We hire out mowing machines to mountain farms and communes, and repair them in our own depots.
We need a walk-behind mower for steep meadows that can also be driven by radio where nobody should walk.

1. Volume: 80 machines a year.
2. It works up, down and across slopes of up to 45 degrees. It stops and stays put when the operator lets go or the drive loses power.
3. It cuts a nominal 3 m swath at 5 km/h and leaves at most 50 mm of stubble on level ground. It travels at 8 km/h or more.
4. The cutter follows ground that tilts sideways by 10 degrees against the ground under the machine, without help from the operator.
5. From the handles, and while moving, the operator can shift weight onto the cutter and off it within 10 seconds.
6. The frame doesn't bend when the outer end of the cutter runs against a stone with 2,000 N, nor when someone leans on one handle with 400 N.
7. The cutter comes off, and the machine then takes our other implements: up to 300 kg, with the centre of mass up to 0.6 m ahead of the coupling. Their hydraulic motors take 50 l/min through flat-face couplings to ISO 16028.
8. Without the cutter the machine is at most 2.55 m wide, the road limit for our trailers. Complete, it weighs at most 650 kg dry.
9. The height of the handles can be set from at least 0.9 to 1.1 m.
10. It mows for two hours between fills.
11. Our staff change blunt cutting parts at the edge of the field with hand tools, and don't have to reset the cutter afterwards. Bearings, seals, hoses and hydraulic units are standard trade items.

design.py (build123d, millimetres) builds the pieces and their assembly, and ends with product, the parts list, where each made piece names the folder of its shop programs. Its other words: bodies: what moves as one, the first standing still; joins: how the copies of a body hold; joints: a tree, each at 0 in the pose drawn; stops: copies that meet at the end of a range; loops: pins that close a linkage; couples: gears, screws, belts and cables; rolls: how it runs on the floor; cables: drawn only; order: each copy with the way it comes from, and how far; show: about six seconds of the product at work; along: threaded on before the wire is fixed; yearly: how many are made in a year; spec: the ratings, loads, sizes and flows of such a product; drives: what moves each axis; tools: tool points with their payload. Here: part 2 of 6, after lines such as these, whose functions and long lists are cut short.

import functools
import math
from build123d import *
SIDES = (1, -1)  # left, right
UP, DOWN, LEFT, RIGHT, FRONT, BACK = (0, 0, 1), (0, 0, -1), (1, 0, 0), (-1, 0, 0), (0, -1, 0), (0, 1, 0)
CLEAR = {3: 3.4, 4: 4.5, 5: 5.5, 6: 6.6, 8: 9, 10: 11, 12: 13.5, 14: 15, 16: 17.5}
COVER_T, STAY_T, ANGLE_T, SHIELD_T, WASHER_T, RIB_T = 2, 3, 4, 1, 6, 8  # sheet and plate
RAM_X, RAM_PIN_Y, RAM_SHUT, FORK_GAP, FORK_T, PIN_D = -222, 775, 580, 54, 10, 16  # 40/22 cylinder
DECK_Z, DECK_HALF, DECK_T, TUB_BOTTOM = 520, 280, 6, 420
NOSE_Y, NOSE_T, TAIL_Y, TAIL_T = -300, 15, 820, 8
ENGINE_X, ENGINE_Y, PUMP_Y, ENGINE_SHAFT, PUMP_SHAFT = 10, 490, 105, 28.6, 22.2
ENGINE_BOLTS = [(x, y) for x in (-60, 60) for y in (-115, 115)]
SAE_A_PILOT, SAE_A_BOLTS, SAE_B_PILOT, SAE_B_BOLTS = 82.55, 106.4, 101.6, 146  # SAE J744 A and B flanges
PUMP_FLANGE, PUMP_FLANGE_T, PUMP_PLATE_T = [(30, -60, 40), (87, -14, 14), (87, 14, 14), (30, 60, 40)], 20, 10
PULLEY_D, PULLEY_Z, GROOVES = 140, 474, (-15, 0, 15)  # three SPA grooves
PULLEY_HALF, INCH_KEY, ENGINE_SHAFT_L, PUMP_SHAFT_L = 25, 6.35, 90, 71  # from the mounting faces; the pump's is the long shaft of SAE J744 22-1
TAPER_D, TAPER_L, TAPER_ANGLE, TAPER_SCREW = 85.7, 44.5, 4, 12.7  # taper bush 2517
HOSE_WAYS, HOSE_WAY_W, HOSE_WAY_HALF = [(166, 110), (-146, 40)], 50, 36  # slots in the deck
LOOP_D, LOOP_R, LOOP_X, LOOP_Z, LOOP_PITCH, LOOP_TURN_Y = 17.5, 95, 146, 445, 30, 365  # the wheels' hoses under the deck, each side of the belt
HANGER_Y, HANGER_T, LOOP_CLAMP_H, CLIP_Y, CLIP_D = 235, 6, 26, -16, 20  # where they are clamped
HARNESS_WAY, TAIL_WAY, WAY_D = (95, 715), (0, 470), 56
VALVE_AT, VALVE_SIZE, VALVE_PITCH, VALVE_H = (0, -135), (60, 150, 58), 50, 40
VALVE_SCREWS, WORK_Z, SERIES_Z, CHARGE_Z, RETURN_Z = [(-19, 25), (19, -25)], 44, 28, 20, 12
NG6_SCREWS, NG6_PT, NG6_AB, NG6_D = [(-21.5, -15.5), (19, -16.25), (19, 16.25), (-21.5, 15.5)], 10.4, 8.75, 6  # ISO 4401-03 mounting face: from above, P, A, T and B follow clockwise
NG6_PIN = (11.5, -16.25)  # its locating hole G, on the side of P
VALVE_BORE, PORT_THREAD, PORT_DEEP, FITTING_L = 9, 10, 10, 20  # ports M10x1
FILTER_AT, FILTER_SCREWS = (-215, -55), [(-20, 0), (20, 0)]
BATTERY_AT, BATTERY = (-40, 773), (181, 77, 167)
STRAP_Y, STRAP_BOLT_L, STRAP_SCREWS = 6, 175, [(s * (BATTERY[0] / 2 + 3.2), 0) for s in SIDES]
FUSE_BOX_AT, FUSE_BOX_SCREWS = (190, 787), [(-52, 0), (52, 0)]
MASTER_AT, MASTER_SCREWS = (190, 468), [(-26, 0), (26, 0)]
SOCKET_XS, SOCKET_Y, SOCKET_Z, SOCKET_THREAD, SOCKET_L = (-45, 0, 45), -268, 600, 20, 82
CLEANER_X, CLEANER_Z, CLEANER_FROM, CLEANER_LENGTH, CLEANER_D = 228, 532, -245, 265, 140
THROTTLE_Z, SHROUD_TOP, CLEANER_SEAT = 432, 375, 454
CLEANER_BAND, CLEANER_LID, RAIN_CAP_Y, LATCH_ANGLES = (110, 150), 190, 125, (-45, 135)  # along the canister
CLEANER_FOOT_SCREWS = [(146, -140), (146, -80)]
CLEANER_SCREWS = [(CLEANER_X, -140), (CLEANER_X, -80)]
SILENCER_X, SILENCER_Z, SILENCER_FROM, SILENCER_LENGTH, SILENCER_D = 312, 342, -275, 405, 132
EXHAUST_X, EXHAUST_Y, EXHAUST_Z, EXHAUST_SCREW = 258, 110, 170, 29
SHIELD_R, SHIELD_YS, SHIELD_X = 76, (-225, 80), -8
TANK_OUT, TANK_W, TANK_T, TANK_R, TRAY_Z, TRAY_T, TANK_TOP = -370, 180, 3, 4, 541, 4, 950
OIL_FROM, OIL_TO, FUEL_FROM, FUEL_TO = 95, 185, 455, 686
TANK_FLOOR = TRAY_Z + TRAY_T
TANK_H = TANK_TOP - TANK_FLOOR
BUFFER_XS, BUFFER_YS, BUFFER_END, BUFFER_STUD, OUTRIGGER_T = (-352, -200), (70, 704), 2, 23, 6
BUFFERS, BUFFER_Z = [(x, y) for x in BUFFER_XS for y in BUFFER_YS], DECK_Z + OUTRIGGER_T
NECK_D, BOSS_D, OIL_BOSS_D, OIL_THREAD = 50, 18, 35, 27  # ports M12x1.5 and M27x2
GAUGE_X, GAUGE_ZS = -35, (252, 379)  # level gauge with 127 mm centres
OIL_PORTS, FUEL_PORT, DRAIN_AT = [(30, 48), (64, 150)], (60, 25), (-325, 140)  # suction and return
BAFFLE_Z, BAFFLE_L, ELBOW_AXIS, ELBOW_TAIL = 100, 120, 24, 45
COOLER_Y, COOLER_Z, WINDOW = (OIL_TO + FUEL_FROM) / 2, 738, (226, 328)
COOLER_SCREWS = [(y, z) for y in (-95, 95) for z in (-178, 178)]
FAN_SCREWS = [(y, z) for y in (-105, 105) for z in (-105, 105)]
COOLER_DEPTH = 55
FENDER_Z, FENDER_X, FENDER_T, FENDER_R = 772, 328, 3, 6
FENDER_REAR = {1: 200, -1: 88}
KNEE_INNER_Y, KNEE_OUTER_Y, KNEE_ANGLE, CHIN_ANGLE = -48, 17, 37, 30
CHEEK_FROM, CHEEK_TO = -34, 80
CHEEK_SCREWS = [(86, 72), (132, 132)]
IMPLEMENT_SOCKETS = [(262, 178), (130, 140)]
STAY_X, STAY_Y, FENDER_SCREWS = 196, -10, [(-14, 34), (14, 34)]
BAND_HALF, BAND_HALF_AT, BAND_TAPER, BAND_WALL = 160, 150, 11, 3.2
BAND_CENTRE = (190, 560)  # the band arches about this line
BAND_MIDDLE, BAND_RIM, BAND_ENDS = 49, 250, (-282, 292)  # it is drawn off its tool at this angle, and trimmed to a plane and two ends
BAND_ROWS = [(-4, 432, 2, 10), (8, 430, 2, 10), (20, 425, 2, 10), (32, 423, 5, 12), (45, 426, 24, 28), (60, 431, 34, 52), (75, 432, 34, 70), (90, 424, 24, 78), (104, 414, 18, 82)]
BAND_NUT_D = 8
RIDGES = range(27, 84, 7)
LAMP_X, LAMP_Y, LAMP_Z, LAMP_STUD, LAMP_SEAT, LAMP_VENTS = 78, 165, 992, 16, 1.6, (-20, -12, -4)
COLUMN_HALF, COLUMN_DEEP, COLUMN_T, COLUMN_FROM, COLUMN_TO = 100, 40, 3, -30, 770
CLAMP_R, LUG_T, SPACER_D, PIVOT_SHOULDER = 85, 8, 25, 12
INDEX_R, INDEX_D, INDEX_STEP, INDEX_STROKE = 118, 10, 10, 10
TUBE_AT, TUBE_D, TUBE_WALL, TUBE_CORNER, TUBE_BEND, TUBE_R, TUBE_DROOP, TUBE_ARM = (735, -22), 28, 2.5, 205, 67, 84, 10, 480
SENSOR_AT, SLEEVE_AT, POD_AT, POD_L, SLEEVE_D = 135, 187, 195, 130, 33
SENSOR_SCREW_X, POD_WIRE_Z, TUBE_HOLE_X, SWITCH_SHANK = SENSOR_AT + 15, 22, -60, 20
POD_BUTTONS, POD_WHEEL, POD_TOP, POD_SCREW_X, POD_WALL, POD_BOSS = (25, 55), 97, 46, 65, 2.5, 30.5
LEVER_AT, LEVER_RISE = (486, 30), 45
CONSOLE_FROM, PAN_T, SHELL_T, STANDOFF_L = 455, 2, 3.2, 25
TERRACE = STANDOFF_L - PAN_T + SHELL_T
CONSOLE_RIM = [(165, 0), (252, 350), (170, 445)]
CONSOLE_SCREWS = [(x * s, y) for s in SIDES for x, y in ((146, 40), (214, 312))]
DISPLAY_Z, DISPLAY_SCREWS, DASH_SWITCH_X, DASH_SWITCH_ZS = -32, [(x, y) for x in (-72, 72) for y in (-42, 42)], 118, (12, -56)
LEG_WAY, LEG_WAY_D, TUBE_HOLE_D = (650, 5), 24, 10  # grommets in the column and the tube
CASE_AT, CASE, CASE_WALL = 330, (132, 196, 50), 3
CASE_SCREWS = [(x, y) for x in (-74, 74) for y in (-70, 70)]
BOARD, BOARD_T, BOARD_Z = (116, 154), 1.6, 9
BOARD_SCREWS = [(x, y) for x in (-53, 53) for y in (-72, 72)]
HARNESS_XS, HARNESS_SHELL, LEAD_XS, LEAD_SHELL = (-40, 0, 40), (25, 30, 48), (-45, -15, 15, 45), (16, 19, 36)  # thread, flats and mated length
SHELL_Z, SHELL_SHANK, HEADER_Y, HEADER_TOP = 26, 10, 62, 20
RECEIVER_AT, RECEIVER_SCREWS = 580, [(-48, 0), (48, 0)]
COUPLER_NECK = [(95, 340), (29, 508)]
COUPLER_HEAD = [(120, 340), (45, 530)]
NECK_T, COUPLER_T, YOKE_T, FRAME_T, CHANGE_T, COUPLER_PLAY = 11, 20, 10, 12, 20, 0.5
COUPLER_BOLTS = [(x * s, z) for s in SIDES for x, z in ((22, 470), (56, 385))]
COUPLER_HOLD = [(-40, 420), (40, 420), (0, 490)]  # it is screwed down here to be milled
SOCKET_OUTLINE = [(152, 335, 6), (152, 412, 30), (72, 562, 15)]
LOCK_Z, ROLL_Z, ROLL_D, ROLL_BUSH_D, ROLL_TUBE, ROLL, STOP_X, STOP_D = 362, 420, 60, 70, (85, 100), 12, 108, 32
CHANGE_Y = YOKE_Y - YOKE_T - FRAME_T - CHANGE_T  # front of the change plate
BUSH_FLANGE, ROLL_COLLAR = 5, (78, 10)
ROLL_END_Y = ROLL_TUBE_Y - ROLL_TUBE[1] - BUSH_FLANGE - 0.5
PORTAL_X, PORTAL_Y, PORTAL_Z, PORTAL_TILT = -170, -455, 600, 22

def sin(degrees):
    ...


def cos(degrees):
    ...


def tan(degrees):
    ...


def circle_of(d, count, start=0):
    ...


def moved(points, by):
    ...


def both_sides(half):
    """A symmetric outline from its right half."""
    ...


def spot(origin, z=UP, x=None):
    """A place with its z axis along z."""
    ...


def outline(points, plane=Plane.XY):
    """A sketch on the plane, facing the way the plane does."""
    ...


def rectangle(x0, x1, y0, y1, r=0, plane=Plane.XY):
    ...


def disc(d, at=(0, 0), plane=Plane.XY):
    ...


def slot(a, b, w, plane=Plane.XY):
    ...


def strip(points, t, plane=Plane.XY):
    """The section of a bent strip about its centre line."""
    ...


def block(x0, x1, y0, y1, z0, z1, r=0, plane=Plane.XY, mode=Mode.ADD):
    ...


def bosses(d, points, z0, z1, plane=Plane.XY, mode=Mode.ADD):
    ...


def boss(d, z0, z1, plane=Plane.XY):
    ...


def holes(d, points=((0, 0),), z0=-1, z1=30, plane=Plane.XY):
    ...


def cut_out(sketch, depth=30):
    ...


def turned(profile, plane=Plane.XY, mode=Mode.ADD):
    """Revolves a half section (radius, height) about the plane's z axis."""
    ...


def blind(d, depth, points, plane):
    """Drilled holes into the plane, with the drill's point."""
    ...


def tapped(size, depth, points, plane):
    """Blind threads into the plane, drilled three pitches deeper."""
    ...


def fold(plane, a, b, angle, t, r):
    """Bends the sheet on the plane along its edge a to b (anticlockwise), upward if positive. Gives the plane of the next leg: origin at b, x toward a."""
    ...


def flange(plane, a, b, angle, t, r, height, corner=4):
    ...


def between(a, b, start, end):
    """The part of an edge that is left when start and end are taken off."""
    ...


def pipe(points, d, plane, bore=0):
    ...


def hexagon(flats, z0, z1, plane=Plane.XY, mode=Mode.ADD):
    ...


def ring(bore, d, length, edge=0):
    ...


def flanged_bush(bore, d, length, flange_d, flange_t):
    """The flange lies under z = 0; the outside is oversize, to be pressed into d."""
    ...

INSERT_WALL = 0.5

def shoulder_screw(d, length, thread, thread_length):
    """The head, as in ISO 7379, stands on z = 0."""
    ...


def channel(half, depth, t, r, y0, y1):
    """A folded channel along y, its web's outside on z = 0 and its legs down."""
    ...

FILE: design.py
def make_battery_strap():
    """Lies on the battery, with a lip before and behind it."""
    front, rear = -STRAP_Y - BATTERY[1] / 2 + 1.7, -STRAP_Y + BATTERY[1] / 2 - 1.7
    with BuildPart() as p:
        block(-108, 108, -14, 14, 0, COVER_T, 6)
        block(-40, 40, front, rear, 0, COVER_T)
        flange(Plane.XY, (-40, front), (40, front), -90, COVER_T, 2, 16)
        flange(Plane.XY, (40, rear), (-40, rear), -90, COVER_T, 2, 16)
        holes(CLEAR[6], STRAP_SCREWS)
    return p.part


def make_strap_bolt():
    with BuildPart() as p:
        boss(6, -STRAP_BOLT_L, 0)
        boss(10, 0, 6)
        hexagon(5, 2.7, 6, mode=Mode.SUBTRACT)
    return p.part


def make_battery():
    x, y, z = BATTERY[0] / 2, BATTERY[1] / 2, BATTERY[2]
    with BuildPart() as p:
        block(-x, x, -y, y, 0, z, 4)
        fillet(p.edges().group_by(Axis.Z)[-1], 3)
        bosses(14, [(-70, -24), (70, -24)], z, z + 10)
    return p.part


def make_fuse_box():
    with BuildPart() as p:
        block(-60, 60, -14, 14, 0, 4, 6)
        block(-42, 42, -26, 26, 0, 48, 5)
        block(-44, 44, -28, 28, 48, 62, 6)
        holes(CLEAR[6], FUSE_BOX_SCREWS)
    return p.part


def grommet(t, d=WAY_D, lip=4):
    """Grips the edge of a plate that lies between z = -t and 0."""
    r, bore = d / 2, d / 2 - 0.75 * lip
    with BuildPart() as p:
        turned([(bore, -t - 2), (r + lip, -t - 2), (r + lip, -t), (r, -t), (r, 0), (r + lip, 0), (r + lip, 2), (bore, 2)])
    return p.part


def make_deck_grommet():
    return grommet(DECK_T)


def make_hose_grommet():
    ends = (0, -HOSE_WAY_HALF), (0, HOSE_WAY_HALF)
    with BuildPart() as p:
        for w, z0, z1 in ((8, -DECK_T - 2, -DECK_T), (0, -DECK_T, 0), (8, 0, 2)):
            extrude(slot(*ends, HOSE_WAY_W + w, Plane.XY.offset(z0)), z1 - z0)
        cut_out(slot(*ends, HOSE_WAY_W - 6))
    return p.part


def make_hose_hanger():
    """Welded under the deck. The loop's clamp is screwed on one face, and the clip for the brake, leak-oil and pulse lines on the other."""
    with BuildPart() as p:
        extrude(outline(both_sides([(28, -24, 8), (28, DECK_Z - DECK_T - LOOP_Z)])), HANGER_T)
        holes(6, [(-CLIP_Y, 0), (CLIP_Y, CLIP_D)])
    return p.part


def twin_clamp(d, pitch, height):
    """DIN 3015-3, for two hoses along x."""
    half = pitch / 2 + d / 2 + 4
    with BuildPart() as p:
        block(-15, 15, -half, half, 0, height, 4)
        holes(d + 0.5, [(s * pitch / 2, height / 2) for s in SIDES], -15, 15, Plane.YZ)
        holes(CLEAR[6], z1=height)
    return p.part


def make_loop_clamp():
    return twin_clamp(LOOP_D, LOOP_PITCH, LOOP_CLAMP_H)


def make_line_clip():
    """Its tab lies on z = 0 about the screw, and its eye at -y."""
    eye = [(-CLIP_D, CLIP_D / 2 + 2)]
    with BuildPart() as p:
        block(-7.5, 7.5, -CLIP_D, 7.5, 0, 2)
        bosses(CLIP_D + 3.8, eye, -7.5, 7.5, Plane.YZ)
        holes(CLIP_D, eye, -7.5, 7.5, Plane.YZ)
        holes(CLEAR[6], z1=2)
    return p.part


def make_tail_grommet():
    return grommet(TAIL_T)


def make_leg_grommet():
    return grommet(COLUMN_T, LEG_WAY_D, 2)


def make_tube_grommet():
    """A push-in sleeve, whose head lies on the tube."""
    return flanged_bush(6, TUBE_HOLE_D + 0.3, 4.5, 13, 2)


def make_master_switch():
    with BuildPart() as p:
        block(-34, 34, -22, 22, 0, 5, 8)
        boss(31, -45, 0)
        boss(36, 5, 18)
        block(-6, 6, -22, 22, 18, 36, 4)
        holes(CLEAR[5], MASTER_SCREWS)
    return p.part


# ---------------------------------------------------------------- engine, belt and hydraulics
def shaft_room(d, z0, z1):
    """The bore of a bought unit, with room for the collar that its bearing holds."""
    holes(d + 0.1, z0=z0, z1=z1)
    holes(d + 10.2, z0=z1 - 10.2, z1=z1)


def pulley_shaft(d, length, top):
    """With a 1/4 inch key for the pulley's bush."""
    foot = PULLEY_Z - PULLEY_HALF - DECK_Z
    with BuildPart() as p:
        boss(d, -length, top - 0.1)
        boss(d + 10, top - 10.1, top - 0.1)
        block(0, d / 2 + 2.5, -INCH_KEY / 2, INCH_KEY / 2, foot + 2, foot + TAPER_L)
    return p.part


def make_engine():
    """90 degree V-twin with a vertical shaft; its foot is on z = 0."""
    with BuildPart() as p:
        block(-128, 128, -140, 140, 0, 55, 45)
        block(-118, 118, -128, 128, 55, 250, 70)
        for s in SIDES:
            bank = Plane(Rot(0, 0, 45 * s))
            block(80, 240, -56, 56, 72, 218, 0, bank)
            for x in range(130, 235, 13):
                block(x, x + 4, -72, 72, 58, 232, 0, bank)
            block(-62, 62, 78, 212, 240, 284, 22, Plane(Rot(0, 0, 45 * s) * Plane.YZ.location))
            block(s * EXHAUST_Y - 40, s * EXHAUST_Y + 40, EXHAUST_Z - 22, EXHAUST_Z + 22, 170, EXHAUST_X, 16, Plane.YZ)
            holes(8, [(s * EXHAUST_Y + k * EXHAUST_SCREW, EXHAUST_Z) for k in SIDES], EXHAUST_X - 20, EXHAUST_X, Plane.YZ)
        bosses(72, [(-92, -132)], 95, 250)  # starter
        bosses(76, [(-45, 95)], -205, -100, Plane.XZ)  # oil filter
        bosses(22, [(-95, 128)], 50, 250)  # dipstick tube
        shaft_room(ENGINE_SHAFT, 0, 200)
        holes(10, ENGINE_BOLTS, 0, 26)
    return p.part


def make_engine_shroud():
    with BuildPart() as p:
        extrude(outline([(-160, -165, 140), (60, -165, 40), (150, -215, 40), (212, -150, 40), (212, 150, 40), (150, 215, 40), (60, 165, 40), (-160, 165, 140)], Plane.XY.offset(250)), SHROUD_TOP - 250)
        fillet(p.edges().group_by(Axis.Z)[-1], 14)
        turned([(0, SHROUD_TOP), (132, SHROUD_TOP), (132, 402, 10), *[(r - k, 410 - 5 * low) for r in range(116, 40, -12) for k, low in ((0, 0), (0, 1), (5, 1), (5, 0))], (0, 410)])  # intake screen
        for z in range(SHROUD_TOP + 4, 392, 6):  # the gaps between its hoops
            turned([(129, z), (133, z), (133, z + 3), (129, z + 3)], mode=Mode.SUBTRACT)
        block(175, CLEANER_X, -205, -165, 330, THROTTLE_Z, 6)
        bosses(46, [(CLEANER_X, THROTTLE_Z)], 160, -CLEANER_FROM + 30, Plane.XZ)  # throttle body
        holes(8, CLEANER_FOOT_SCREWS, SHROUD_TOP - 20, SHROUD_TOP)
    return p.part


def make_engine_shaft():
    return pulley_shaft(ENGINE_SHAFT, ENGINE_SHAFT_L, 200)


def make_cleaner_bracket():
    with BuildPart() as p:
        extrude(strip([(132, SHROUD_TOP + 2), (172, SHROUD_TOP + 2, 6), (172, CLEANER_SEAT - 2, 6), (CLEANER_X + 22, CLEANER_SEAT - 2)], ANGLE_T, Plane.XZ.offset(62)), 96, dir=FRONT)
        holes(CLEAR[8], CLEANER_FOOT_SCREWS + CLEANER_SCREWS, 0, 500)
    return p.part


def make_air_cleaner():
    """The canister's outlet end is at the origin, and it runs along +y."""
    r, along, seat = CLEANER_D / 2, Plane((0, 0, 0), x_dir=LEFT, z_dir=BACK), CLEANER_SEAT - CLEANER_Z
    (near, far), lid, end, cap = CLEANER_BAND, CLEANER_LID, CLEANER_LENGTH, Plane((0, RAIN_CAP_Y, 0))
    with BuildPart() as p:
        turned([(0, -30), (23, -30), (23, 0), (r, 0, 10), (r, near), (r + 3, near), (r + 3, far), (r, far), (r, lid), (r + 5, lid), (r + 5, lid + 18), (r - 2, lid + 20),
                (r - 2, end - 18, 6), (r - 12, end - 18), (r - 12, end, 8), (20, end), (18, end - 4), (0, end - 4)], along)
        turned([(0, 0), (26, 0), (26, 90), (28, 90), (28, 102), (26, 102), (26, 108), (62, 112), (68, 118, 4), (68, 146, 8), (40, 168, 10), (0, 170)], cap)  # rain cap, on its clip
        for k in range(20):  # ribs round the outlet's face, and down the cap's cone
            block(r - 22, r - 1, -2, 2, -3, 12, plane=Plane(along.location * Rot(0, 0, 18 * k)))
            extrude(outline([(64, 146), (64.8, 149.8), (44, 166.2), (42, 163)], Plane(cap.location * Rot(0, 0, 18 * k) * Plane.XZ.location)), 0.8, both=True)
        for k in range(3):  # the star on the lid
            block(-42, 42, -1, 1, end - 5, end + 1.5, plane=Plane(along.location * Rot(0, 0, 60 * k)))
        for angle in LATCH_ANGLES:  # the lid's latches: seat, wire bail and lever
            latch = Plane(along.location * Rot(0, 0, angle))
            block(r - 4, r + 9, -9, 9, lid + 22, lid + 40, 2, latch)
            for s in SIDES:
                bosses(3, [(r + 7, s * 7)], lid - 8, lid + 24, latch)
            block(r - 2, r + 10, -10, 10, lid - 12, lid - 6, 2, latch)
        block(-r - 14, -r + 4, -12, 12, near + 6, far - 6, 3, along)  # the band's lug and its screw
        hexagon(10, 12, 16, Plane((-r - 7, (near + far) / 2, 0)))
        block(-20, 20, 90, 180, seat, -r + 12, 4)
        holes(8, [(0, y - CLEANER_FROM) for _, y in CLEANER_SCREWS], seat, seat + 16)
    return p.part


def make_intake_hose():
    bend = (CLEANER_Z - THROTTLE_Z) / 2
    with BuildPart() as p:
        pipe([(0, 0), (-165, 0, bend), (-165, -2 * bend, bend), (0, -2 * bend)], 54, Plane.YZ, 46)
        for y in (12, 100):  # worm-drive clips
            with Locations(Plane.XZ.offset(y)):
                add(ring(50, 58, 12))
            block(-9, 9, -y - 12, -y, 26, 36, 2)
            hexagon(7, 9, 15, Plane((0, -y - 6, 32), x_dir=BACK, z_dir=LEFT))
        bosses(10, [(-60, 0)], -36, -25, Plane.YZ)  # the blanked nipple for a restriction gauge
    return p.part


def make_silencer():
    r, along = SILENCER_D / 2, Plane((SILENCER_X, SILENCER_FROM, SILENCER_Z), x_dir=LEFT, z_dir=BACK)
    over, outside = [(SILENCER_X + SHIELD_X, y) for y in SHIELD_YS], [(y, SILENCER_Z - 20) for y in SHIELD_YS]
    with BuildPart() as p:
        turned([(0, 0), (r - 6, 6), (r - 6, 0), (r, 0), (r, SILENCER_LENGTH), (r - 6, SILENCER_LENGTH), (0, SILENCER_LENGTH - 4)], along)
        turned([(30, 5), (34, -1, 2), (38, 5)], along)  # the bead pressed into its front wall
        end = SILENCER_FROM + SILENCER_LENGTH
        pipe([(SILENCER_X, end - 6), (SILENCER_X, end + 50, 40), (SILENCER_X + 70, end + 50)], 40, Plane.XY.offset(SILENCER_Z), 36)  # the tailpipe blows to the side, away from the operator
        for s in SIDES:
            pipe([(EXHAUST_X + 2, EXHAUST_Z), (SILENCER_X, EXHAUST_Z, 40), (SILENCER_X, SILENCER_Z)], 32, Plane.XZ.offset(-s * EXHAUST_Y))
            extrude(slot((s * EXHAUST_Y - 22, EXHAUST_Z), (s * EXHAUST_Y + 22, EXHAUST_Z), 38, Plane.YZ.offset(EXHAUST_X)), 6)
            holes(CLEAR[8], [(s * EXHAUST_Y + k * EXHAUST_SCREW, EXHAUST_Z) for k in SIDES], EXHAUST_X, EXHAUST_X + 6, Plane.YZ)
        bosses(16, over, SILENCER_Z, SILENCER_Z + SHIELD_R)
        holes(6, over, SILENCER_Z + SHIELD_R - 14, SILENCER_Z + SHIELD_R)
        bosses(16, outside, SILENCER_X, SILENCER_X + SHIELD_R, Plane.YZ)
        holes(6, outside, SILENCER_X + SHIELD_R - 14, SILENCER_X + SHIELD_R, Plane.YZ)
    return p.part


def make_heat_shield():
    """About the silencer's axis, 10 mm off its skin. The inner leg hangs between the can and the engine's shroud, throttle body and intake hose"""
    mid = SHIELD_R + SHIELD_T / 2
    with BuildPart() as p:
        extrude(strip([(-mid, -75), (-mid, mid, 60), (mid, mid, mid), (mid, -55)], SHIELD_T, Plane.XZ.offset(-SILENCER_FROM)), SILENCER_LENGTH, dir=BACK)
        holes(CLEAR[6], [(SHIELD_X, y) for y in SHIELD_YS], 0, 100)
        holes(CLEAR[6], [(y, -20) for y in SHIELD_YS], 0, 100, Plane.YZ)
    return p.part


PUMP_LEVELS = (0, 140, 235, 330)


def pump_section(z0, z1, half):
    """One variable axial-piston pump: barrel housing, port block and two control solenoids."""
    block(-half, half, -half, half, z0, z1 - 38, 24)
    block(-half - 6, half + 6, -half, half, z1 - 38, z1, 8)
    bosses(34, [(x, z0 + 42) for x in (-20, 20)], 0, half + 48, Plane.XZ)
    bosses(26, [(y, z1 - 19) for y in (-26, 26)], -half - 14, half + 14, Plane.YZ)


def make_pump_stack():
    """The implement pump, the two wheel pumps, the charge pump and the auxiliary pump, on one shaft."""
    top = PUMP_LEVELS[3]
    with BuildPart() as p:
        extrude(outline(both_sides(PUMP_FLANGE)), PUMP_FLANGE_T)
        boss(SAE_B_PILOT, -9.7, 0)
        for z0, z1, half in zip((18, *PUMP_LEVELS[1:]), PUMP_LEVELS[1:], (56, 50, 50)):
            pump_section(z0, z1, half)
        turned([(0, top), (42, top), (42, top + 12), (34, top + 14), (34, top + 34, 6), (0, top + 34)])
        shaft_room(PUMP_SHAFT, -10, 120)
        holes(14.3, circle_of(SAE_B_BOLTS, 2), 0, PUMP_FLANGE_T)
    return p.part


def make_pump_shaft():
    return pulley_shaft(PUMP_SHAFT, PUMP_SHAFT_L, 120)


TAPER_SCREWS = circle_of(TAPER_D - 3, 2, 90)


def taper_cone(length, mode=Mode.ADD):
    turned([(0, -PULLEY_HALF), (TAPER_D / 2, -PULLEY_HALF), (TAPER_D / 2 - length * tan(TAPER_ANGLE), length - PULLEY_HALF), (0, length - PULLEY_HALF)], mode=mode)


def pulley():
    r = PULLEY_D / 2
    with BuildPart() as p:
        turned([(0, -PULLEY_HALF), (r, -PULLEY_HALF), *[q for z in GROOVES for q in ((r, z - 6.4), (r - 13, z - 2.4), (r - 13, z + 2.4), (r, z + 6.4))], (r, PULLEY_HALF), (0, PULLEY_HALF)])
        taper_cone(2 * PULLEY_HALF, Mode.SUBTRACT)
        holes(TAPER_SCREW, TAPER_SCREWS, -PULLEY_HALF, 0)
    return p.part


def taper_bush(bore):
    """Slit and keyed. Its two screws, reached from below, draw it into the pulley and shut on the shaft; they are drawn as one with it"""
    with BuildPart() as p:
        taper_cone(TAPER_L)
        bosses(TAPER_SCREW, TAPER_SCREWS, -PULLEY_HALF, 0)
        for q in TAPER_SCREWS:
            hexagon(6, -PULLEY_HALF, 8 - PULLEY_HALF, Plane((*q, 0)), Mode.SUBTRACT)
        holes(bore, z0=-PULLEY_HALF)
        block(0, bore / 2 + 3, -INCH_KEY / 2, INCH_KEY / 2, -PULLEY_HALF, PULLEY_HALF, mode=Mode.SUBTRACT)
        cut_out(rectangle(-TAPER_D, 0, -1, 1))
    return p.part


def make_engine_pulley():
    return pulley()


def make_engine_bush():
    return taper_bush(ENGINE_SHAFT)


def make_pump_pulley():
    return pulley()


def make_pump_bush():
    return taper_bush(PUMP_SHAFT)


def make_belt():
    """Three V-belts under one band, from the pump's axis to the engine's."""
    r, span = PULLEY_D / 2, ENGINE_Y - PUMP_Y
    section = [(r + 3, -23), (r + 3, 23), (r, 23), *[q for z in GROOVES[::-1] for q in ((r, z + 6.4), (r - 9.75, z + 3.4), (r - 9.75, z - 3.4), (r, z - 6.4))], (r, -23)]
    with BuildPart() as p:
        for end in (Location(), Pos(0, span) * Rot(0, 0, 180)):
            face = outline(section, Plane(end * Plane.XZ.location))
            revolve(face, Axis(end.position, DOWN), 180)
            extrude(face, span, dir=Plane(end).y_dir)
    return p.part


STATIONS = [Pos(0, k * VALVE_PITCH, VALVE_SIZE[2]) * Rot(0, 0, 180 * (k >= 0)) for k in (1, 0, -1)]  # front couplings, slide, brakes


def valve_drillings():
    """Each port's mouth and how deep it is drilled, and each hole under a valve with its depth down to the level that it meets."""
    half_w, half_l = VALVE_SIZE[0] / 2, VALVE_SIZE[1] / 2

    def rear(z, y):
        return spot((0, half_l, z), BACK, LEFT), half_l - y + 2

    def side(s, y, z, x):
        return spot((s * half_w, y, z), (s, 0, 0), BACK), half_w - x + 2
    ports = [rear(WORK_Z, VALVE_PITCH + NG6_PT), rear(RETURN_Z, NG6_PT - VALVE_PITCH), side(-1, -VALVE_PITCH - NG6_PT, CHARGE_Z, 0),  # pump, return, charge oil
             *[side(s, y, WORK_Z, NG6_AB + 2) for y in (VALVE_PITCH, 0) for s in SIDES],  # A and B of the couplings and of the slide
             *[side(s, -VALVE_PITCH, WORK_Z, 0) for s in SIDES],  # the two brakes, on one A
             rear(SERIES_Z, NG6_PT)]  # from the first valve's T to the second's P; plugged
    levels = [(WORK_Z, SERIES_Z, WORK_Z, WORK_Z), (SERIES_Z, RETURN_Z, WORK_Z, WORK_Z), (CHARGE_Z, RETURN_Z, WORK_Z)]
    p_t_a_b = [(0, -NG6_PT), (0, NG6_PT), (-NG6_AB, 0), (NG6_AB, 0)]
    return ports, [(at * Pos(*q), VALVE_SIZE[2] - z) for at, zs in zip(STATIONS, levels) for q, z in zip(p_t_a_b, zs)]


def make_valve_block():
    """The auxiliary pump's oil runs through the couplings' valve and the slide's in turn, and back without pressure. The brakes have a feed of their own, from the charge pump."""
    w, length, h = VALVE_SIZE
    ports, risers = valve_drillings()
    with BuildPart() as p:
        block(-w / 2, w / 2, -length / 2, length / 2, 0, h)
        for at, depth in ports:
            blind(VALVE_BORE, depth, [(0, 0)], Plane(at))
            holes(PORT_THREAD, z0=-PORT_DEEP, z1=0, plane=Plane(at))
        for at, depth in risers:
            blind(NG6_D, depth, [(0, 0)], Plane(at))
        for at in STATIONS:
            tapped(5, 12, NG6_SCREWS, Plane(at))
            blind(4, 4, [NG6_PIN], Plane(at))
        tapped(8, 14, [(x, -y) for x, y in VALVE_SCREWS], Plane((0, 0, 0), x_dir=LEFT, z_dir=DOWN))
    return p.part


def spool_valve(coils):
    """On z = 0, with one socket for its coils. The O-rings in its face are left out"""
    with BuildPart() as p:
        block(-32, 32, -22.5, 22.5, 0, VALVE_H, 2)
        block(-13, 11, -15, 15, VALVE_H, VALVE_H + 14, 3)
        for s in coils:
            turned([(0, 32), (17.5, 32), (17.5, 76, 2), (11, 76), (11, 86), (0, 86)], Plane((0, 0, VALVE_H / 2), z_dir=(s, 0, 0)))
        holes(CLEAR[5], NG6_SCREWS, 0, VALVE_H)
        bosses(3, [NG6_PIN], -3, 0)
    return p.part


def make_coupling_valve():
    return spool_valve(SIDES)


def make_slide_valve():
    return spool_valve(SIDES)


def make_brake_valve():
    return spool_valve(SIDES[1:])


def screw_plug(d, length, head):
    with BuildPart() as p:
        turned([(0, -length), (d / 2, -length), (d / 2, 0), (head / 2, 0), (head / 2, 4), (0, 4)])
        hexagon(d / 2, -1, 4, mode=Mode.SUBTRACT)
    return p.part


def make_port_plug():
    return screw_plug(PORT_THREAD, 8, 14)


def make_hose_fitting():
    with BuildPart() as p:
        turned([(2.5, -8), (PORT_THREAD / 2, -8), (PORT_THREAD / 2, 0), (6.5, 0), (6.5, FITTING_L), (2.5, FITTING_L)])
        hexagon(14, 0, 6)
        holes(5)
    return p.part


def make_oil_filter():
    with BuildPart() as p:
        block(-38, 38, -34, 34, 0, 42, 10)
        turned([(0, 42), (38, 42), (38, 160, 10), (0, 160)])
        holes(8, FILTER_SCREWS, 0, 18)
    return p.part


# ---------------------------------------------------------------- tanks and cooler
def tank_shell(width, depth):
    """The face is on y = 0 and the two sides run back to depth."""
    x, mid = width / 2 - TANK_T / 2, TANK_R + TANK_T / 2
    extrude(strip([(-x, depth), (-x, TANK_T / 2, mid), (x, TANK_T / 2, mid), (x, depth)], TANK_T), TANK_H)


def tank_back(width, depth):
    """Lid and back wall, between the shell's sides."""
    half, lid, edge = width / 2 - TANK_T - 0.2, Plane.XY.offset(TANK_H - TANK_T), depth - TANK_T - TANK_R
    extrude(outline([(-half, TANK_T, TANK_R), (half, TANK_T, TANK_R), (half, edge), (-half, edge)], lid), TANK_T)
    flange(lid, (half, edge), (-half, edge), -90, TANK_T, TANK_R, TANK_H - TANK_T - TANK_R, 0)


OIL_NECK, FUEL_NECK = (20, 42), (-50, 90)


def make_oil_tank_shell():
    with BuildPart() as p:
        tank_shell(TANK_W, OIL_TO - OIL_FROM)
        holes(BOSS_D + 0.3, [(GAUGE_X, z) for z in GAUGE_ZS], -TANK_T, 0, Plane.XZ)
        holes(OIL_BOSS_D + 0.3, OIL_PORTS, 0, TANK_W, Plane.YZ)
    return p.part


def make_oil_tank_back():
    with BuildPart() as p:
        tank_back(TANK_W, OIL_TO - OIL_FROM)
        holes(NECK_D + 0.4, [OIL_NECK], TANK_H - TANK_T, TANK_H)
    return p.part


def make_fuel_tank_shell():
    with BuildPart() as p:
        tank_shell(FUEL_TO - FUEL_FROM, TANK_W)
    return p.part


def make_fuel_tank_back():
    with BuildPart() as p:
        tank_back(FUEL_TO - FUEL_FROM, TANK_W)
        holes(NECK_D + 0.4, [FUEL_NECK], TANK_H - TANK_T, TANK_H)
        holes(BOSS_D + 0.3, [FUEL_PORT], -TANK_W, 0, Plane.XZ)
    return p.part


def make_tank_baffle():
    """Lies between return and suction, so that the oil goes round by the outer wall and gives off its air."""
    edge = TANK_W / 2 - TANK_T
    with BuildPart() as p:
        extrude(outline([(edge - BAFFLE_L, TANK_T), (edge - 0.1, TANK_T, TANK_R + 0.5), (edge - 0.1, OIL_TO - OIL_FROM - TANK_T - 0.2), (edge - BAFFLE_L, OIL_TO - OIL_FROM - TANK_T - 0.2)]), TANK_T)
    return p.part

def make_tank_tray():
    with BuildPart() as p:
        block(TANK_OUT, TANK_OUT + TANK_W + 8, BUFFER_YS[0] - 18, BUFFER_YS[1] + 18, 0, TRAY_T, 10)
        holes(CLEAR[8], BUFFERS)
        holes(BOSS_D + 0.3, [DRAIN_AT])
    return p.part


def make_cooler_panel():
    """Its face is on z = 0, seen from inside; x runs back, y up from the cooler's middle."""
    half, top = (FUEL_FROM - OIL_TO) / 2, TANK_TOP - COOLER_Z - TANK_T - TANK_R
    with BuildPart() as p:
        block(-half, half, TANK_FLOOR - COOLER_Z, top, 0, TANK_T)
        lid = flange(Plane.XY, (half, top), (-half, top), 90, TANK_T, TANK_R, 62, 0)
        cut_out(outline([(half - 32, 14, 4), (half + 32, 14, 4), (half + 32, 70), (half - 32, 70)], lid), 5)
        cut_out(rectangle(-WINDOW[0] / 2, WINDOW[0] / 2, -WINDOW[1] / 2, WINDOW[1] / 2, 6), 5)
        holes(CLEAR[6], COOLER_SCREWS, z1=5)
    return p.part


def make_oil_cooler():
    with BuildPart() as p:
        block(-128, 128, -190, 200, 0, COOLER_DEPTH, 4)
        for y in range(-156, 160, 12):  # fins behind the screen
            block(-110, 110, y, y + 5, 0, 2, mode=Mode.SUBTRACT)
        holes(6, COOLER_SCREWS, 0, 16)
        holes(6, FAN_SCREWS, COOLER_DEPTH - 16, COOLER_DEPTH)
    return p.part


def make_cooler_head():
    """The bypass valve and ports on top of the cooler."""
    with BuildPart() as p:
        block(-28, 28, 200, 250, 21, COOLER_DEPTH + 8, 3)
        hexagon(27, -52, -28, Plane((0, 234, 42), x_dir=UP, z_dir=LEFT))
    return p.part


def make_fan_shroud():
    with BuildPart() as p:
        block(-120, 120, -120, 120, 0, 4, 14)
        boss(236, 4, 48)
        holes(228, z1=48)
        for angle in (0, 60, 120):
            block(-117, 117, -4, 4, 42, 48, plane=Plane(Rot(0, 0, angle)))
        extrude([disc(d, (0, 0), Plane.XY.offset(44)) - disc(d - 5, (0, 0), Plane.XY.offset(44)) for d in range(118, 220, 23)], 4)  # finger guard
        boss(96, 38, 84)
        holes(8.1, z0=38, z1=70)
        holes(CLEAR[6], FAN_SCREWS, z1=4)
    return p.part


def make_fan_impeller():
    with BuildPart() as p:
        boss(92, 8, 36)
        boss(8, 36, 70)
        for k in range(7):
            extrude(outline([(-26, 10), (-26, 12), (26, 34), (26, 32)], Plane(Rot(0, 0, 360 * k / 7) * Plane.YZ.offset(30).location)), 78)
    return p.part


def weld_boss(thread, d, collar):
    """Welded into a tank wall from outside."""
    with BuildPart() as p:
        turned([(thread / 2, -10), (d / 2 - 0.5, -10), (d / 2, -9.5), (d / 2, 0), (collar / 2, 0), (collar / 2, 5.5), (collar / 2 - 0.5, 6), (thread / 2, 6)])
    return p.part


def make_tank_boss():
    """M12x1.5, DIN 3852: level gauge, fuel line and drain."""
    return weld_boss(12, BOSS_D, 25)


def make_oil_boss():
    """M27x2, DIN 3852: suction and return."""
    return weld_boss(OIL_THREAD, OIL_BOSS_D, 42)


def make_oil_elbow():
    """The hose tail points along y."""
    tail = Plane((0, 0, ELBOW_AXIS), z_dir=BACK)
    with BuildPart() as p:
        boss(OIL_THREAD, -14, 0)
        hexagon(32, 0, 8)
        block(-14, 14, -14, 14, 8, ELBOW_AXIS + 14, 6)
        boss(24, 14, ELBOW_TAIL, tail)
        holes(19, z0=-14, z1=ELBOW_AXIS + 4)
        holes(18, z0=0, z1=ELBOW_TAIL, plane=tail)
    return p.part


def make_drain_plug():
    return screw_plug(12, 12, 17)


def make_level_gauge():
    span = GAUGE_ZS[1] - GAUGE_ZS[0]
    with BuildPart() as p:
        extrude(slot((0, 0), (0, span), 28), 18)
        cut_out(slot((0, 28), (0, span - 28), 12, Plane.XY.offset(18)), 4)
        holes(CLEAR[12], [(0, 0), (0, span)])
    return p.part


def make_gauge_bolt():
    """Hollow, so that the oil reaches the glass."""
    with BuildPart() as p:
        boss(12, -30, 0)
        hexagon(17, 0, 8)
        holes(6, z0=-30, z1=-5)
        holes(4, [(0, -9)], -6, 6, Plane.XZ)
    return p.part


def make_filler_neck():
    with BuildPart() as p:
        turned([(21, -8), (NECK_D / 2, -8), (NECK_D / 2, 0), (31, 0), (31, 4), (NECK_D / 2, 4), (NECK_D / 2, 24), (21, 24)])
    return p.part


def make_filler_cap():
    with BuildPart() as p:
        turned([(NECK_D / 2, 10), (34, 10), (34, 34, 3), (0, 34), (0, 24), (NECK_D / 2, 24)])
        holes(8, circle_of(72, 12), 10, 34)
    return p.part


def make_tank_buffer():
    """The rubber between the two ends."""
    with BuildPart() as p:
        boss(30, BUFFER_END, TRAY_Z - BUFFER_Z - BUFFER_END)
    return p.part


def make_buffer_end():
    with BuildPart() as p:
        boss(30, 0, BUFFER_END)
        boss(8, -BUFFER_STUD, 0)
    return p.part


# ---------------------------------------------------------------- hood
def band_half(y):
    return BAND_HALF + (y - BAND_HALF_AT) * tan(BAND_TAPER)


@functools.cache
def fender(rear):
    """The left hand, with the planes of its cheek, slope and foot."""
    t, r, top = FENDER_T, FENDER_R, Plane.XY.offset(FENDER_Z - FENDER_T)

    def inner(y):
        return (band_half(y) + (t + r) / cos(BAND_TAPER), y)
    a, b, c = inner(KNEE_INNER_Y), (FENDER_X, KNEE_OUTER_Y), (FENDER_X, rear)
    knee, cheek_l = math.dist(a, b), math.dist(inner(CHEEK_TO), inner(CHEEK_FROM))
    with BuildPart() as p:
        extrude(outline([a, b, c, inner(rear)], top), t)
        flange(top, *between(b, c, 10, 0), -80, t, r, 20)
        cheek = fold(top, inner(CHEEK_TO), inner(CHEEK_FROM), 90, t, r)
        extrude(outline([(0, 0), (cheek_l, 0), (cheek_l, 14, 4), (166, 14, 4), (148, 166, 6), (62, 112, 150), (0, 22, 10)], cheek), t)
        holes(CLEAR[5], CHEEK_SCREWS, 0, t, cheek)
        slope = fold(top, a, b, -KNEE_ANGLE, t, r)
        low_in, low_out = (knee + 106, 235), (55, 150)
        extrude(outline([(0, 0), (knee, 0), low_in, low_out], slope), t)
        flange(slope, *between(low_out, (0, 0), 12, 12), -75, t, r, 20)
        chin = fold(slope, low_in, low_out, -CHIN_ANGLE, t, r)
        lean = chin.z_dir.get_angle(Vector(UP))

        def on_deck(x):
            return (x, (DECK_Z + (t + r) * (1 - cos(lean)) - chin.origin.Z - x * chin.x_dir.Z) / chin.y_dir.Z)
        width = math.dist(low_in, low_out)
        extrude(outline([(0, 0), (width, 0), on_deck(width + 12), on_deck(60)], chin), t)
        foot = flange(chin, *between(on_deck(width + 12), on_deck(60), 70, 50), lean, t, r, 24, 6)
        holes(CLEAR[6], [FOOT_SCREW], 0, t, foot)
        holes(CLEAR[6], moved(FENDER_SCREWS, (STAY_X, STAY_Y)), 0, t, top)
    return p.part, cheek, slope, foot


FOOT_SCREW = (50, 13)


def fender_foot_screw():
    return fender(FENDER_REAR[1])[3].from_local_coords((*FOOT_SCREW, FENDER_T))


def make_left_fender():
    blank, _, slope, _ = fender(FENDER_REAR[1])
    with BuildPart() as p:
        add(blank)
        holes(SOCKET_THREAD + 0.5, IMPLEMENT_SOCKETS, 0, FENDER_T, slope)
    return p.part


def make_right_fender():
    with BuildPart() as p:
        add(mirror(fender(FENDER_REAR[-1])[0], Plane.YZ, mode=Mode.PRIVATE))
    return p.part


def cheek_screws():
    """On the band's side walls, facing out."""
    cheek = fender(FENDER_REAR[1])[1]
    return [spot((s * q.X, q.Y, q.Z), (s * cheek.z_dir.X, cheek.z_dir.Y, 0)) for s in SIDES for q in (cheek.from_local_coords((*at, 0)) for at in CHEEK_SCREWS)]


BAND_AT = Pos(0, *BAND_CENTRE) * Rot(90 - BAND_MIDDLE, 0, 0)


def band_body(inset):
    """Two ridged horns that meet in a V, with a badge and two lamp pads."""
    own = BAND_AT.inverse()

    def across(angle):
        return Plane(Rot(BAND_MIDDLE - angle, 0, 0) * Plane.XZ.location)

    def side(angle, radius):
        return band_half(BAND_CENTRE[0] - radius * cos(angle)) - (inset + 0.3) / cos(BAND_TAPER)

    def row_at(angle):
        a, b = next((a, b) for a, b in zip(BAND_ROWS, BAND_ROWS[1:]) if a[0] <= angle <= b[0])
        return [u + (v - u) * (angle - a[0]) / (b[0] - a[0]) for u, v in zip(a, b)]

    def section(angle, crest, depth, scoop):
        aside, top = inset * tan(math.degrees(math.atan(depth / 22)) / 2), crest - inset
        return outline(both_sides([(side(angle, 150), 150), (side(angle, top), top, 30 - inset), (scoop + 22 + aside, top, 16 - inset), (scoop + aside, top - depth, 6 + inset)]), across(angle))
    bumps = []
    for angle, crest, _, scoop in map(row_at, RIDGES):
        r, length = 11 - inset, side(angle, crest) - scoop - 42
        with BuildPart() as ridge:
            turned([(0, inset), (r, inset, r - 1), (r, length, r - 1), (0, length)])
        bumps += [across(angle).location * spot((s * (scoop + 22), crest - 8, 0), (s, 0, 0), DOWN) * ridge.part for s in SIDES]
    with BuildPart() as badge:
        turned([(0, -10), (42 - 1.4 * inset, -10), (27 - 0.4 * inset, 5 - inset, 5 - inset), (0, 5 - inset)], Plane(across(24).location * spot((0, row_at(24)[1], 0), BACK)))
    with BuildPart() as pads:
        for s in SIDES:
            loft([rectangle(s * LAMP_X - half, s * LAMP_X + half, LAMP_Y - half, LAMP_Y + 90, half - 10, Plane(own).offset(LAMP_Z - down)) for half, down in ((18 - 0.7 * inset, inset), (38 - 1.1 * inset, 50))])
        fillet(pads.edges().group_by(Axis(Plane(own).origin, Plane(own).z_dir))[-1], 5 - inset)
    with BuildPart() as p:
        loft([section(*row) for row in BAND_ROWS])
        add([*bumps, badge.part, *pads.part.solids()])
    return p.part


def make_hood_band():
    own = BAND_AT.inverse()
    with BuildPart() as p:
        add(band_body(0))
        block(-200, 200, *BAND_ENDS, BAND_RIM, 500, mode=Mode.INTERSECT)
        add(band_body(BAND_WALL), mode=Mode.SUBTRACT)
        holes(CLEAR[8], [(s * LAMP_X, LAMP_Y) for s in SIDES], LAMP_Z - 10, LAMP_Z + 1, Plane(own))
        for at in cheek_screws():
            holes(BAND_NUT_D, z0=-10, z1=1, plane=Plane(own * at))
    return p.part


def make_band_nut():
    """Pressed into the wall from inside; the flange lies under z = 0."""
    return flanged_bush(5, BAND_NUT_D, BAND_WALL, 14, 4)


def make_lamp_washer():
    return ring(8.4, 21, 2)


def make_work_lamp():
    with BuildPart() as p:
        turned([(0, -LAMP_STUD), (4, -LAMP_STUD), (4, 0), (11, 0), (9, 14), (0, 14)])
        turned([(0, -62), (22, -56, 20), (34, -20, 50), (34, 22), (0, 22)], LAMP_FACE)
        for z in LAMP_VENTS:  # cooling slots in the flanks
            for s in SIDES:
                block(s * 26, s * 40, -18, 18, z, z + 3, plane=LAMP_FACE, mode=Mode.SUBTRACT)
    return p.part


LAMP_FACE = Plane((0, 9, 38), x_dir=LEFT, z_dir=FRONT)


def make_lamp_lens():
    with BuildPart() as p:
        turned([(0, 22), (32, 22), (32, 26), (18, 31, 30), (0, 31)], LAMP_FACE)
    return p.part


# ---------------------------------------------------------------- handlebar
def make_column():
    top = Plane.XY.offset(COLUMN_DEEP)
    with BuildPart() as blank:
        channel(COLUMN_HALF, 2 * COLUMN_DEEP, COLUMN_T, 4, COLUMN_FROM, COLUMN_TO)
    with BuildPart() as p:
        with Locations(top):
            add(blank.part)
        holes(13, [(0, 0), (CLAMP_R, 0)], -COLUMN_HALF, COLUMN_HALF, Plane.YZ)
        cut_out(slot(TUBE_AT, (TUBE_AT[0], -2 * COLUMN_DEEP), TUBE_D + 0.4, Plane.YZ), COLUMN_HALF)
        holes(INDEX_D + 0.6, [(INDEX_R, 0)], 0, COLUMN_HALF, Plane.YZ)
        holes(LEG_WAY_D, [LEG_WAY], -COLUMN_HALF, COLUMN_HALF, Plane.YZ)
        holes(CLEAR[5], moved(CASE_SCREWS, (0, CASE_AT)) + moved(RECEIVER_SCREWS, (0, RECEIVER_AT)), -COLUMN_T, 0, top)
    return p.part


def make_column_spacer():
    half = COLUMN_HALF - COLUMN_T
    with BuildPart() as p:
        boss(SPACER_D, -half, half)
        for s in SIDES:
            tapped(12, 24, [(0, 0)], Plane((0, 0, s * half), z_dir=(0, 0, s)))
    return p.part


def make_pivot_screw():
    return shoulder_screw(16, PIVOT_SHOULDER, 12, 18)


def make_index_nut():
    with BuildPart() as p:
        hexagon(30, 0, 20)
        holes(SOCKET_THREAD)
    return p.part


def make_index_plunger():
    """From the inside of the column's leg."""
    bore, thread = INDEX_D / 2 + 0.05, SOCKET_THREAD / 2
    with BuildPart() as p:
        turned([(bore, 1), (thread, 1), (thread, 20), (12, 20), (12, 32), (bore, 32), (bore, 8 + INDEX_STROKE), (7.1, 8 + INDEX_STROKE), (7.1, 4), (bore, 4)])
    return p.part


def make_index_pin():
    r, tip = INDEX_D / 2, -COLUMN_T - LUG_T
    with BuildPart() as p:
        turned([(0, tip), (r - 1, tip), (r, tip + 1), (r, 4), (7, 4), (7, 8), (r, 8), (r, 33), (10, 33), (10, 42), (15.5, 46), (15.5, 54, 4), (0, 54)])
    return p.part


def make_clamp_lever():
    with BuildPart() as p:
        turned([(0, -28), (6, -28), (6, 0), (11.5, 0), (11.5, 18), (14, 18), (13, 42, 4), (0, 42)])
        extrude(outline([(0, 26), (95, 44, 3), (95, 54, 3), (0, 40)], Plane.XZ), 7, both=True)
    return p.part


def tube_line():
    end = (TUBE_CORNER + TUBE_ARM * cos(TUBE_BEND), TUBE_ARM * sin(TUBE_BEND))
    return both_sides([end, (TUBE_CORNER, 0, TUBE_R)])


def make_handlebar_tube():
    with BuildPart() as p:
        pipe(tube_line(), TUBE_D, Plane.XY, TUBE_D - 2 * TUBE_WALL)
        holes(TUBE_HOLE_D, [(TUBE_HOLE_X, 0)], 0, TUBE_D, Plane.XZ)  # for the dead-man lever's lead
    return p.part


def make_console_pan():
    (x0, y0), (x1, y1), (x2, y2) = CONSOLE_RIM
    half = [(x0 - 6, y0), (x1 - 6, y1), (x2 - 3, y2 - 2)]
    with BuildPart() as p:
        extrude(outline(both_sides(half)), PAN_T)
        flange(Plane.XY, *between(half[0], half[1], 8, 20), -90, PAN_T, 3, 40, 12)
        flange(Plane.XY, *between(*both_sides(half)[-2:], 20, 8), -90, PAN_T, 3, 40, 12)
        holes(7.1, CONSOLE_SCREWS, 0, PAN_T)
        holes(CLEAR[5], moved(RECEIVER_SCREWS, (0, RECEIVER_AT - CONSOLE_FROM)), 0, PAN_T)
    return p.part


def faceted(facets, bottom, inset, radius):
    """A convex body behind the facets and their mirror images, with round edges."""
    solid = Solid.make_box(800, 800, 200, Plane((-400, -200, bottom)))
    for corners in facets:
        for s in SIDES[:1 if corners[0][0] == -corners[1][0] else 2]:
            a, b, c = (Vector(s * x, y, z) for x, y, z in corners)
            normal = (b - a).cross(c - a).normalized()
            solid = solid.split(Plane(a, z_dir=normal * math.copysign(1, normal.Z)).offset(-inset), Keep.BOTTOM)
    return solid.fillet(radius - inset, [e for e in solid.edges() if e.bounding_box().max.Z > bottom + 1])


def console_body(inset, bottom):
    """A flat margin with a raised shield in the middle."""
    (x0, y0), (x1, y1), (x2, y2) = CONSOLE_RIM
    h, lean = TERRACE, 5
    margin = [[(9, 0, h), (-9, 0, h), (0, 9, h)], [(x0, y0, 0), (-x0, y0, 0), (0, y0 + lean, h)], [(x0, y0, 0), (x1, y1, 0), (x1 - lean, y1, h)],
              [(x1, y1, 0), (x2, y2, 0), (x2, y2 - 1.5 * lean, h)], [(x2, y2, 0), (-x2, y2, 0), (0, y2 - lean, h)]]
    shield = [[(9, 30, 48), (-9, 30, 48), (0, 392, 100)], [(9, 22, h), (-9, 22, h), (0, 30, 48)], [(112, 22, h), (208, 352, h), (148, 392, 100)],
              [(208, 352, h), (152, 424, h), (148, 392, 100)], [(9, 424, h), (-9, 424, h), (0, 402, 100)]]
    return faceted(margin, bottom, inset, 8) + faceted(shield, h - 7, inset, 14)


def make_console_shell():
    with BuildPart() as p:
        add(console_body(0, 0.4))
        add(console_body(SHELL_T, -5), mode=Mode.SUBTRACT)
        holes(CLEAR[5], CONSOLE_SCREWS, 0, TERRACE)
    return p.part


def make_dash_plate():
    with BuildPart() as p:
        extrude(outline(both_sides([(110, -100, 15), (138, -76, 15), (138, COLUMN_DEEP)])), COLUMN_T)
        holes(CLEAR[5], moved(DISPLAY_SCREWS, (0, DISPLAY_Z)))
        holes(30, [(0, DISPLAY_Z + 38)])
        holes(SOCKET_THREAD + 0.5, [(s * DASH_SWITCH_X, z) for s in SIDES for z in DASH_SWITCH_ZS])
    return p.part


def make_display():
    with BuildPart() as p:
        block(-80, 80, -50, 50, 0, 5, 8)
        block(-64, 64, -48, 48, 5, 30, 8)
        block(-52, 52, -16, 38, 29, 30, 2, mode=Mode.SUBTRACT)
        bosses(14, [(x, -32) for x in range(-44, 45, 22)], 30, 32)
        bosses(24, [(0, 38)], -16, 0)
        holes(CLEAR[5], DISPLAY_SCREWS, z1=5)
    return p.part


def dash_switch(knob_d, knob_h):
    with BuildPart() as p:
        turned([(0, -SWITCH_SHANK), (SOCKET_THREAD / 2, -SWITCH_SHANK), (SOCKET_THREAD / 2, 0), (14, 0), (14, 6), (6, 6), (6, 12), (knob_d / 2, 12), (knob_d / 2, 12 + knob_h, 3), (0, 12 + knob_h)])
    return p.part


def make_pull_cord_switch():
    return dash_switch(28, 12)


def make_start_switch():
    return dash_switch(20, 16)


def make_stop_button():
    return dash_switch(40, 14)


def make_mode_switch():
    return dash_switch(24, 10)


def make_controller_case():
    """Its rim seals against the inside of the column."""
    x, y, h, wall = CASE[0] / 2, CASE[1] / 2, CASE[2], CASE_WALL
    with BuildPart() as p:
        block(-x, x, -y, y, 0, h, 8)
        block(-x - 15, x + 15, -y - 6, y + 6, h - 6, h, 10)
        block(wall - x, x - wall, wall - y, y - wall, wall, h, 5, mode=Mode.SUBTRACT)
        block(-x - 3.5, x + 3.5, -y - 3.5, y + 3.5, h - 1.6, h, 9, mode=Mode.SUBTRACT)
        bosses(8, BOARD_SCREWS, wall, BOARD_Z)
        holes(3 + 2 * INSERT_WALL, BOARD_SCREWS, BOARD_Z - 6, BOARD_Z)
        holes(CLEAR[5], CASE_SCREWS, 0, h)
        for s, xs, (thread, _, _) in zip(SIDES, (HARNESS_XS, LEAD_XS), (HARNESS_SHELL, LEAD_SHELL)):
            holes(thread + 0.3, [(x, SHELL_Z) for x in xs], s * y - 5, s * y + 5, Plane.XZ)
    return p.part


def make_case_gasket():
    """Sealing cord, laid round the rim and butted; the joint is left out"""
    x, y = CASE[0] / 2, CASE[1] / 2
    with BuildPart() as p:
        block(-x - 3, x + 3, -y - 3, y + 3, 0, COVER_T, 8.5)
        cut_out(rectangle(2 - x, x - 2, 2 - y, y - 2, 3.5))
    return p.part


def panel_socket(thread, flats, length):
    """A sealed socket on z = 0, with its plug locked in it."""
    r = thread / 2
    with BuildPart() as p:
        turned([(0, -SHELL_SHANK), (r, -SHELL_SHANK), (r, 0), (r - 1, 0), (r - 1, 8), (r + 2, 8), (r + 2, 0.55 * length), (r - 2, 0.55 * length), (r - 3, length, 2), (0, length)])
        hexagon(flats, 0, 4)
    return p.part


def socket_nut(thread, flats, _):
    with BuildPart() as p:
        hexagon(flats, 0, 4)
        holes(thread)
    return p.part


def make_harness_socket():
    return panel_socket(*HARNESS_SHELL)


def make_lead_socket():
    return panel_socket(*LEAD_SHELL)


def make_harness_nut():
    return socket_nut(*HARNESS_SHELL)


def make_gland_nut():
    return socket_nut(*LEAD_SHELL)


def make_controller_board():
    with BuildPart() as p:
        block(-BOARD[0] / 2, BOARD[0] / 2, -BOARD[1] / 2, BOARD[1] / 2, 0, BOARD_T)
        holes(3.2, BOARD_SCREWS)
    return p.part


def make_radio_receiver():
    with BuildPart() as p:
        block(-56, 56, -12, 12, 0, 5.5, 5)
        block(-38, 38, -45, 45, 0, 32, 6)
        holes(CLEAR[5], RECEIVER_SCREWS)
    return p.part


def make_grip_sensor():
    """Grips lie along x, measured from the tube's corner."""
    with BuildPart() as p:
        turned([(TUBE_D / 2, SENSOR_AT), (30, SENSOR_AT, 6), (30, SLEEVE_AT, 3), (TUBE_D / 2, SLEEVE_AT)], Plane.YZ)
        holes(6, [(SENSOR_SCREW_X, 0)], 0, 30)
    return p.part


def grip(bore):
    with BuildPart() as p:
        turned([(bore / 2, SLEEVE_AT), (SLEEVE_D / 2, SLEEVE_AT), (SLEEVE_D / 2, TUBE_ARM + 16), (0, TUBE_ARM + 16), (0, TUBE_ARM + 1), (bore / 2, TUBE_ARM + 1)], Plane.YZ)
        holes(6.2, [(POD_AT + POD_SCREW_X, 0)], -SLEEVE_D, 0)  # the pod's screw enters here, and stays clear of the tube
    return p.part


def make_twist_grip():
    with BuildPart() as p:
        add(grip(TUBE_D + 0.2))
        holes(6, z0=TUBE_ARM, z1=TUBE_ARM + 16, plane=Plane.YZ)  # for the dead-man lever's lead
    return p.part


def make_fixed_grip():
    return grip(TUBE_D + 0.1)


def make_grip_rubber():
    start, bore = POD_AT + POD_L, (SLEEVE_D - 1) / 2  # stretched over the sleeve
    with BuildPart() as p:
        turned([(bore, start), (26, start), (26, start + 5), (19, start + 10, 4), (21, start + 75, 200), (19, TUBE_ARM - 8), (bore, TUBE_ARM - 8)], Plane.YZ)
    return p.part


def make_switch_pod():
    """A hollow housing round a sleeve; the wires run inside, under the buttons."""
    def section(inset):
        return outline(both_sides([(24 - inset, inset - 28, 16 - inset), (32 - inset, 20, 20 - inset), (26 - inset, POD_TOP - inset, 8 - inset)]), Plane.YZ.offset(1.5 * inset))
    with BuildPart() as p:
        extrude(section(0), POD_L)
        chamfer(p.faces().filter_by(Axis.X).edges(), 3)
        extrude(section(POD_WALL), POD_L - 3 * POD_WALL, mode=Mode.SUBTRACT)
        bosses(SLEEVE_D + 4, [(0, 0)], 1, POD_L - 1, Plane.YZ)
        bosses(15, [(POD_SCREW_X, 0)], -POD_BOSS, 0)
        holes(SLEEVE_D + 0.3, z0=0, z1=POD_L, plane=Plane.YZ)
        holes(12.3, [(x, 0) for x in POD_BUTTONS], 24, POD_TOP)
        holes(26.3, [(POD_WHEEL, 0)], 24, POD_TOP)
        holes(6, [(0, -POD_WIRE_Z)], 0, 30, Plane.YZ)
        holes(6 + 2 * INSERT_WALL, [(POD_SCREW_X, 0)], -POD_BOSS, 0)
    return p.part


def make_push_button():
    with BuildPart() as p:
        turned([(0, -16), (6, -16), (6, 0), (9, 0), (9, 3), (6, 3), (6, 6, 2), (0, 6)])
    return p.part


def make_thumbwheel():
    with BuildPart() as p:
        turned([(0, -16), (13, -16), (13, 0), (16, 0), (16, 3), (0, 3)])
        bosses(22, [(0, 1)], -5, 5, Plane.YZ)
    return p.part


def make_dead_man_switch():
    x, z = LEVER_AT
    with BuildPart() as p:
        boss(46, x - 10, x + 10, Plane.YZ)
        block(x - 10, x + 10, -13, 13, 0, z + 9, 3)
        block(x - 10, x + 10, -7.1, 7.1, 21, z + 9, mode=Mode.SUBTRACT)
        holes(SLEEVE_D, z0=x - 10, z1=x + 10, plane=Plane.YZ)
        holes(6.1, [LEVER_AT], -13, 13, Plane.XZ)
        holes(6, [(x, 0)], -23, 0)
    return p.part


def make_dead_man_lever():
    """Along -x from its pivot."""
    with BuildPart() as p:
        extrude(outline([(7, -7, 6.5), (7, 7, 6.5), (-135, 9, 3), (-135, 2, 3)], Plane.XZ), 7, both=True)
        boss(6, -13, 13, Plane.XZ)
    return p.part


# ---------------------------------------------------------------- coupler and roll joint
PORTAL_AT = Pos(0, PORTAL_Y, PORTAL_Z) * Rot(PORTAL_TILT, 0, 0)
PORTAL = Plane(PORTAL_AT)


def wedge(half, grow=0, r=0):
    """The coupler's outline, run on downward so that it opens a notch."""
    (x0, z0), (x1, z1) = half
    return both_sides([(x0 + grow + 20 * (x0 - x1) / (z1 - z0), z0 - 20), (x1 + grow - 2 * (x0 - x1) / (z1 - z0), z1 + 2, r)])


def make_coupler():
    """A wedge that the implement's socket drops over."""
    with BuildPart() as p:
        extrude(outline(both_sides([(*q, 8) for q in COUPLER_NECK])), NECK_T)
        extrude(outline(both_sides([(*q, 8) for q in COUPLER_HEAD]), Plane.XY.offset(NECK_T)), COUPLER_T - NECK_T)
        holes(12, COUPLER_BOLTS)
        holes(PIN_D + 0.5, [(0, LOCK_Z)])
        holes(CLEAR[6], COUPLER_HOLD)
    return p.part


def make_socket_yoke():
    with BuildPart() as p:
        extrude(outline(both_sides(SOCKET_OUTLINE)), YOKE_T)
        cut_out(outline(wedge(COUPLER_NECK, 0, 5)))
    return p.part


def make_socket_frame():
    with BuildPart() as p:
        extrude(outline(both_sides(SOCKET_OUTLINE)), FRAME_T)
        cut_out(outline(wedge(COUPLER_HEAD, 1, 5)))
    return p.part


def make_change_plate():
    with BuildPart() as p:
        extrude(outline(both_sides(SOCKET_OUTLINE)), CHANGE_T)
        holes(ROLL_D + 0.3, [(0, ROLL_Z)])
        holes(STOP_D + 0.3, [(s * STOP_X, ROLL_Z) for s in SIDES])
        holes(PIN_D + 1.5, [(0, LOCK_Z)])
    return p.part


def make_roll_pin():
    """From the change plate's front. An 8 mm fillet round the collar and a plug weld from behind hold it; the rear bush runs on the collar."""
    r, length, (collar, collar_t) = ROLL_D / 2 - 0.03, CHANGE_Y - ROLL_END_Y, ROLL_COLLAR
    with BuildPart() as p:
        turned([(0, 5 - CHANGE_T), (r - 1, 5 - CHANGE_T), (r, 6 - CHANGE_T), (r, 0), (collar / 2, 0), (collar / 2, collar_t), (r, collar_t), (r, length - 1), (r - 1, length), (0, length)])
        tapped(16, 28, [(0, 0)], Plane.XY.offset(length))
    return p.part
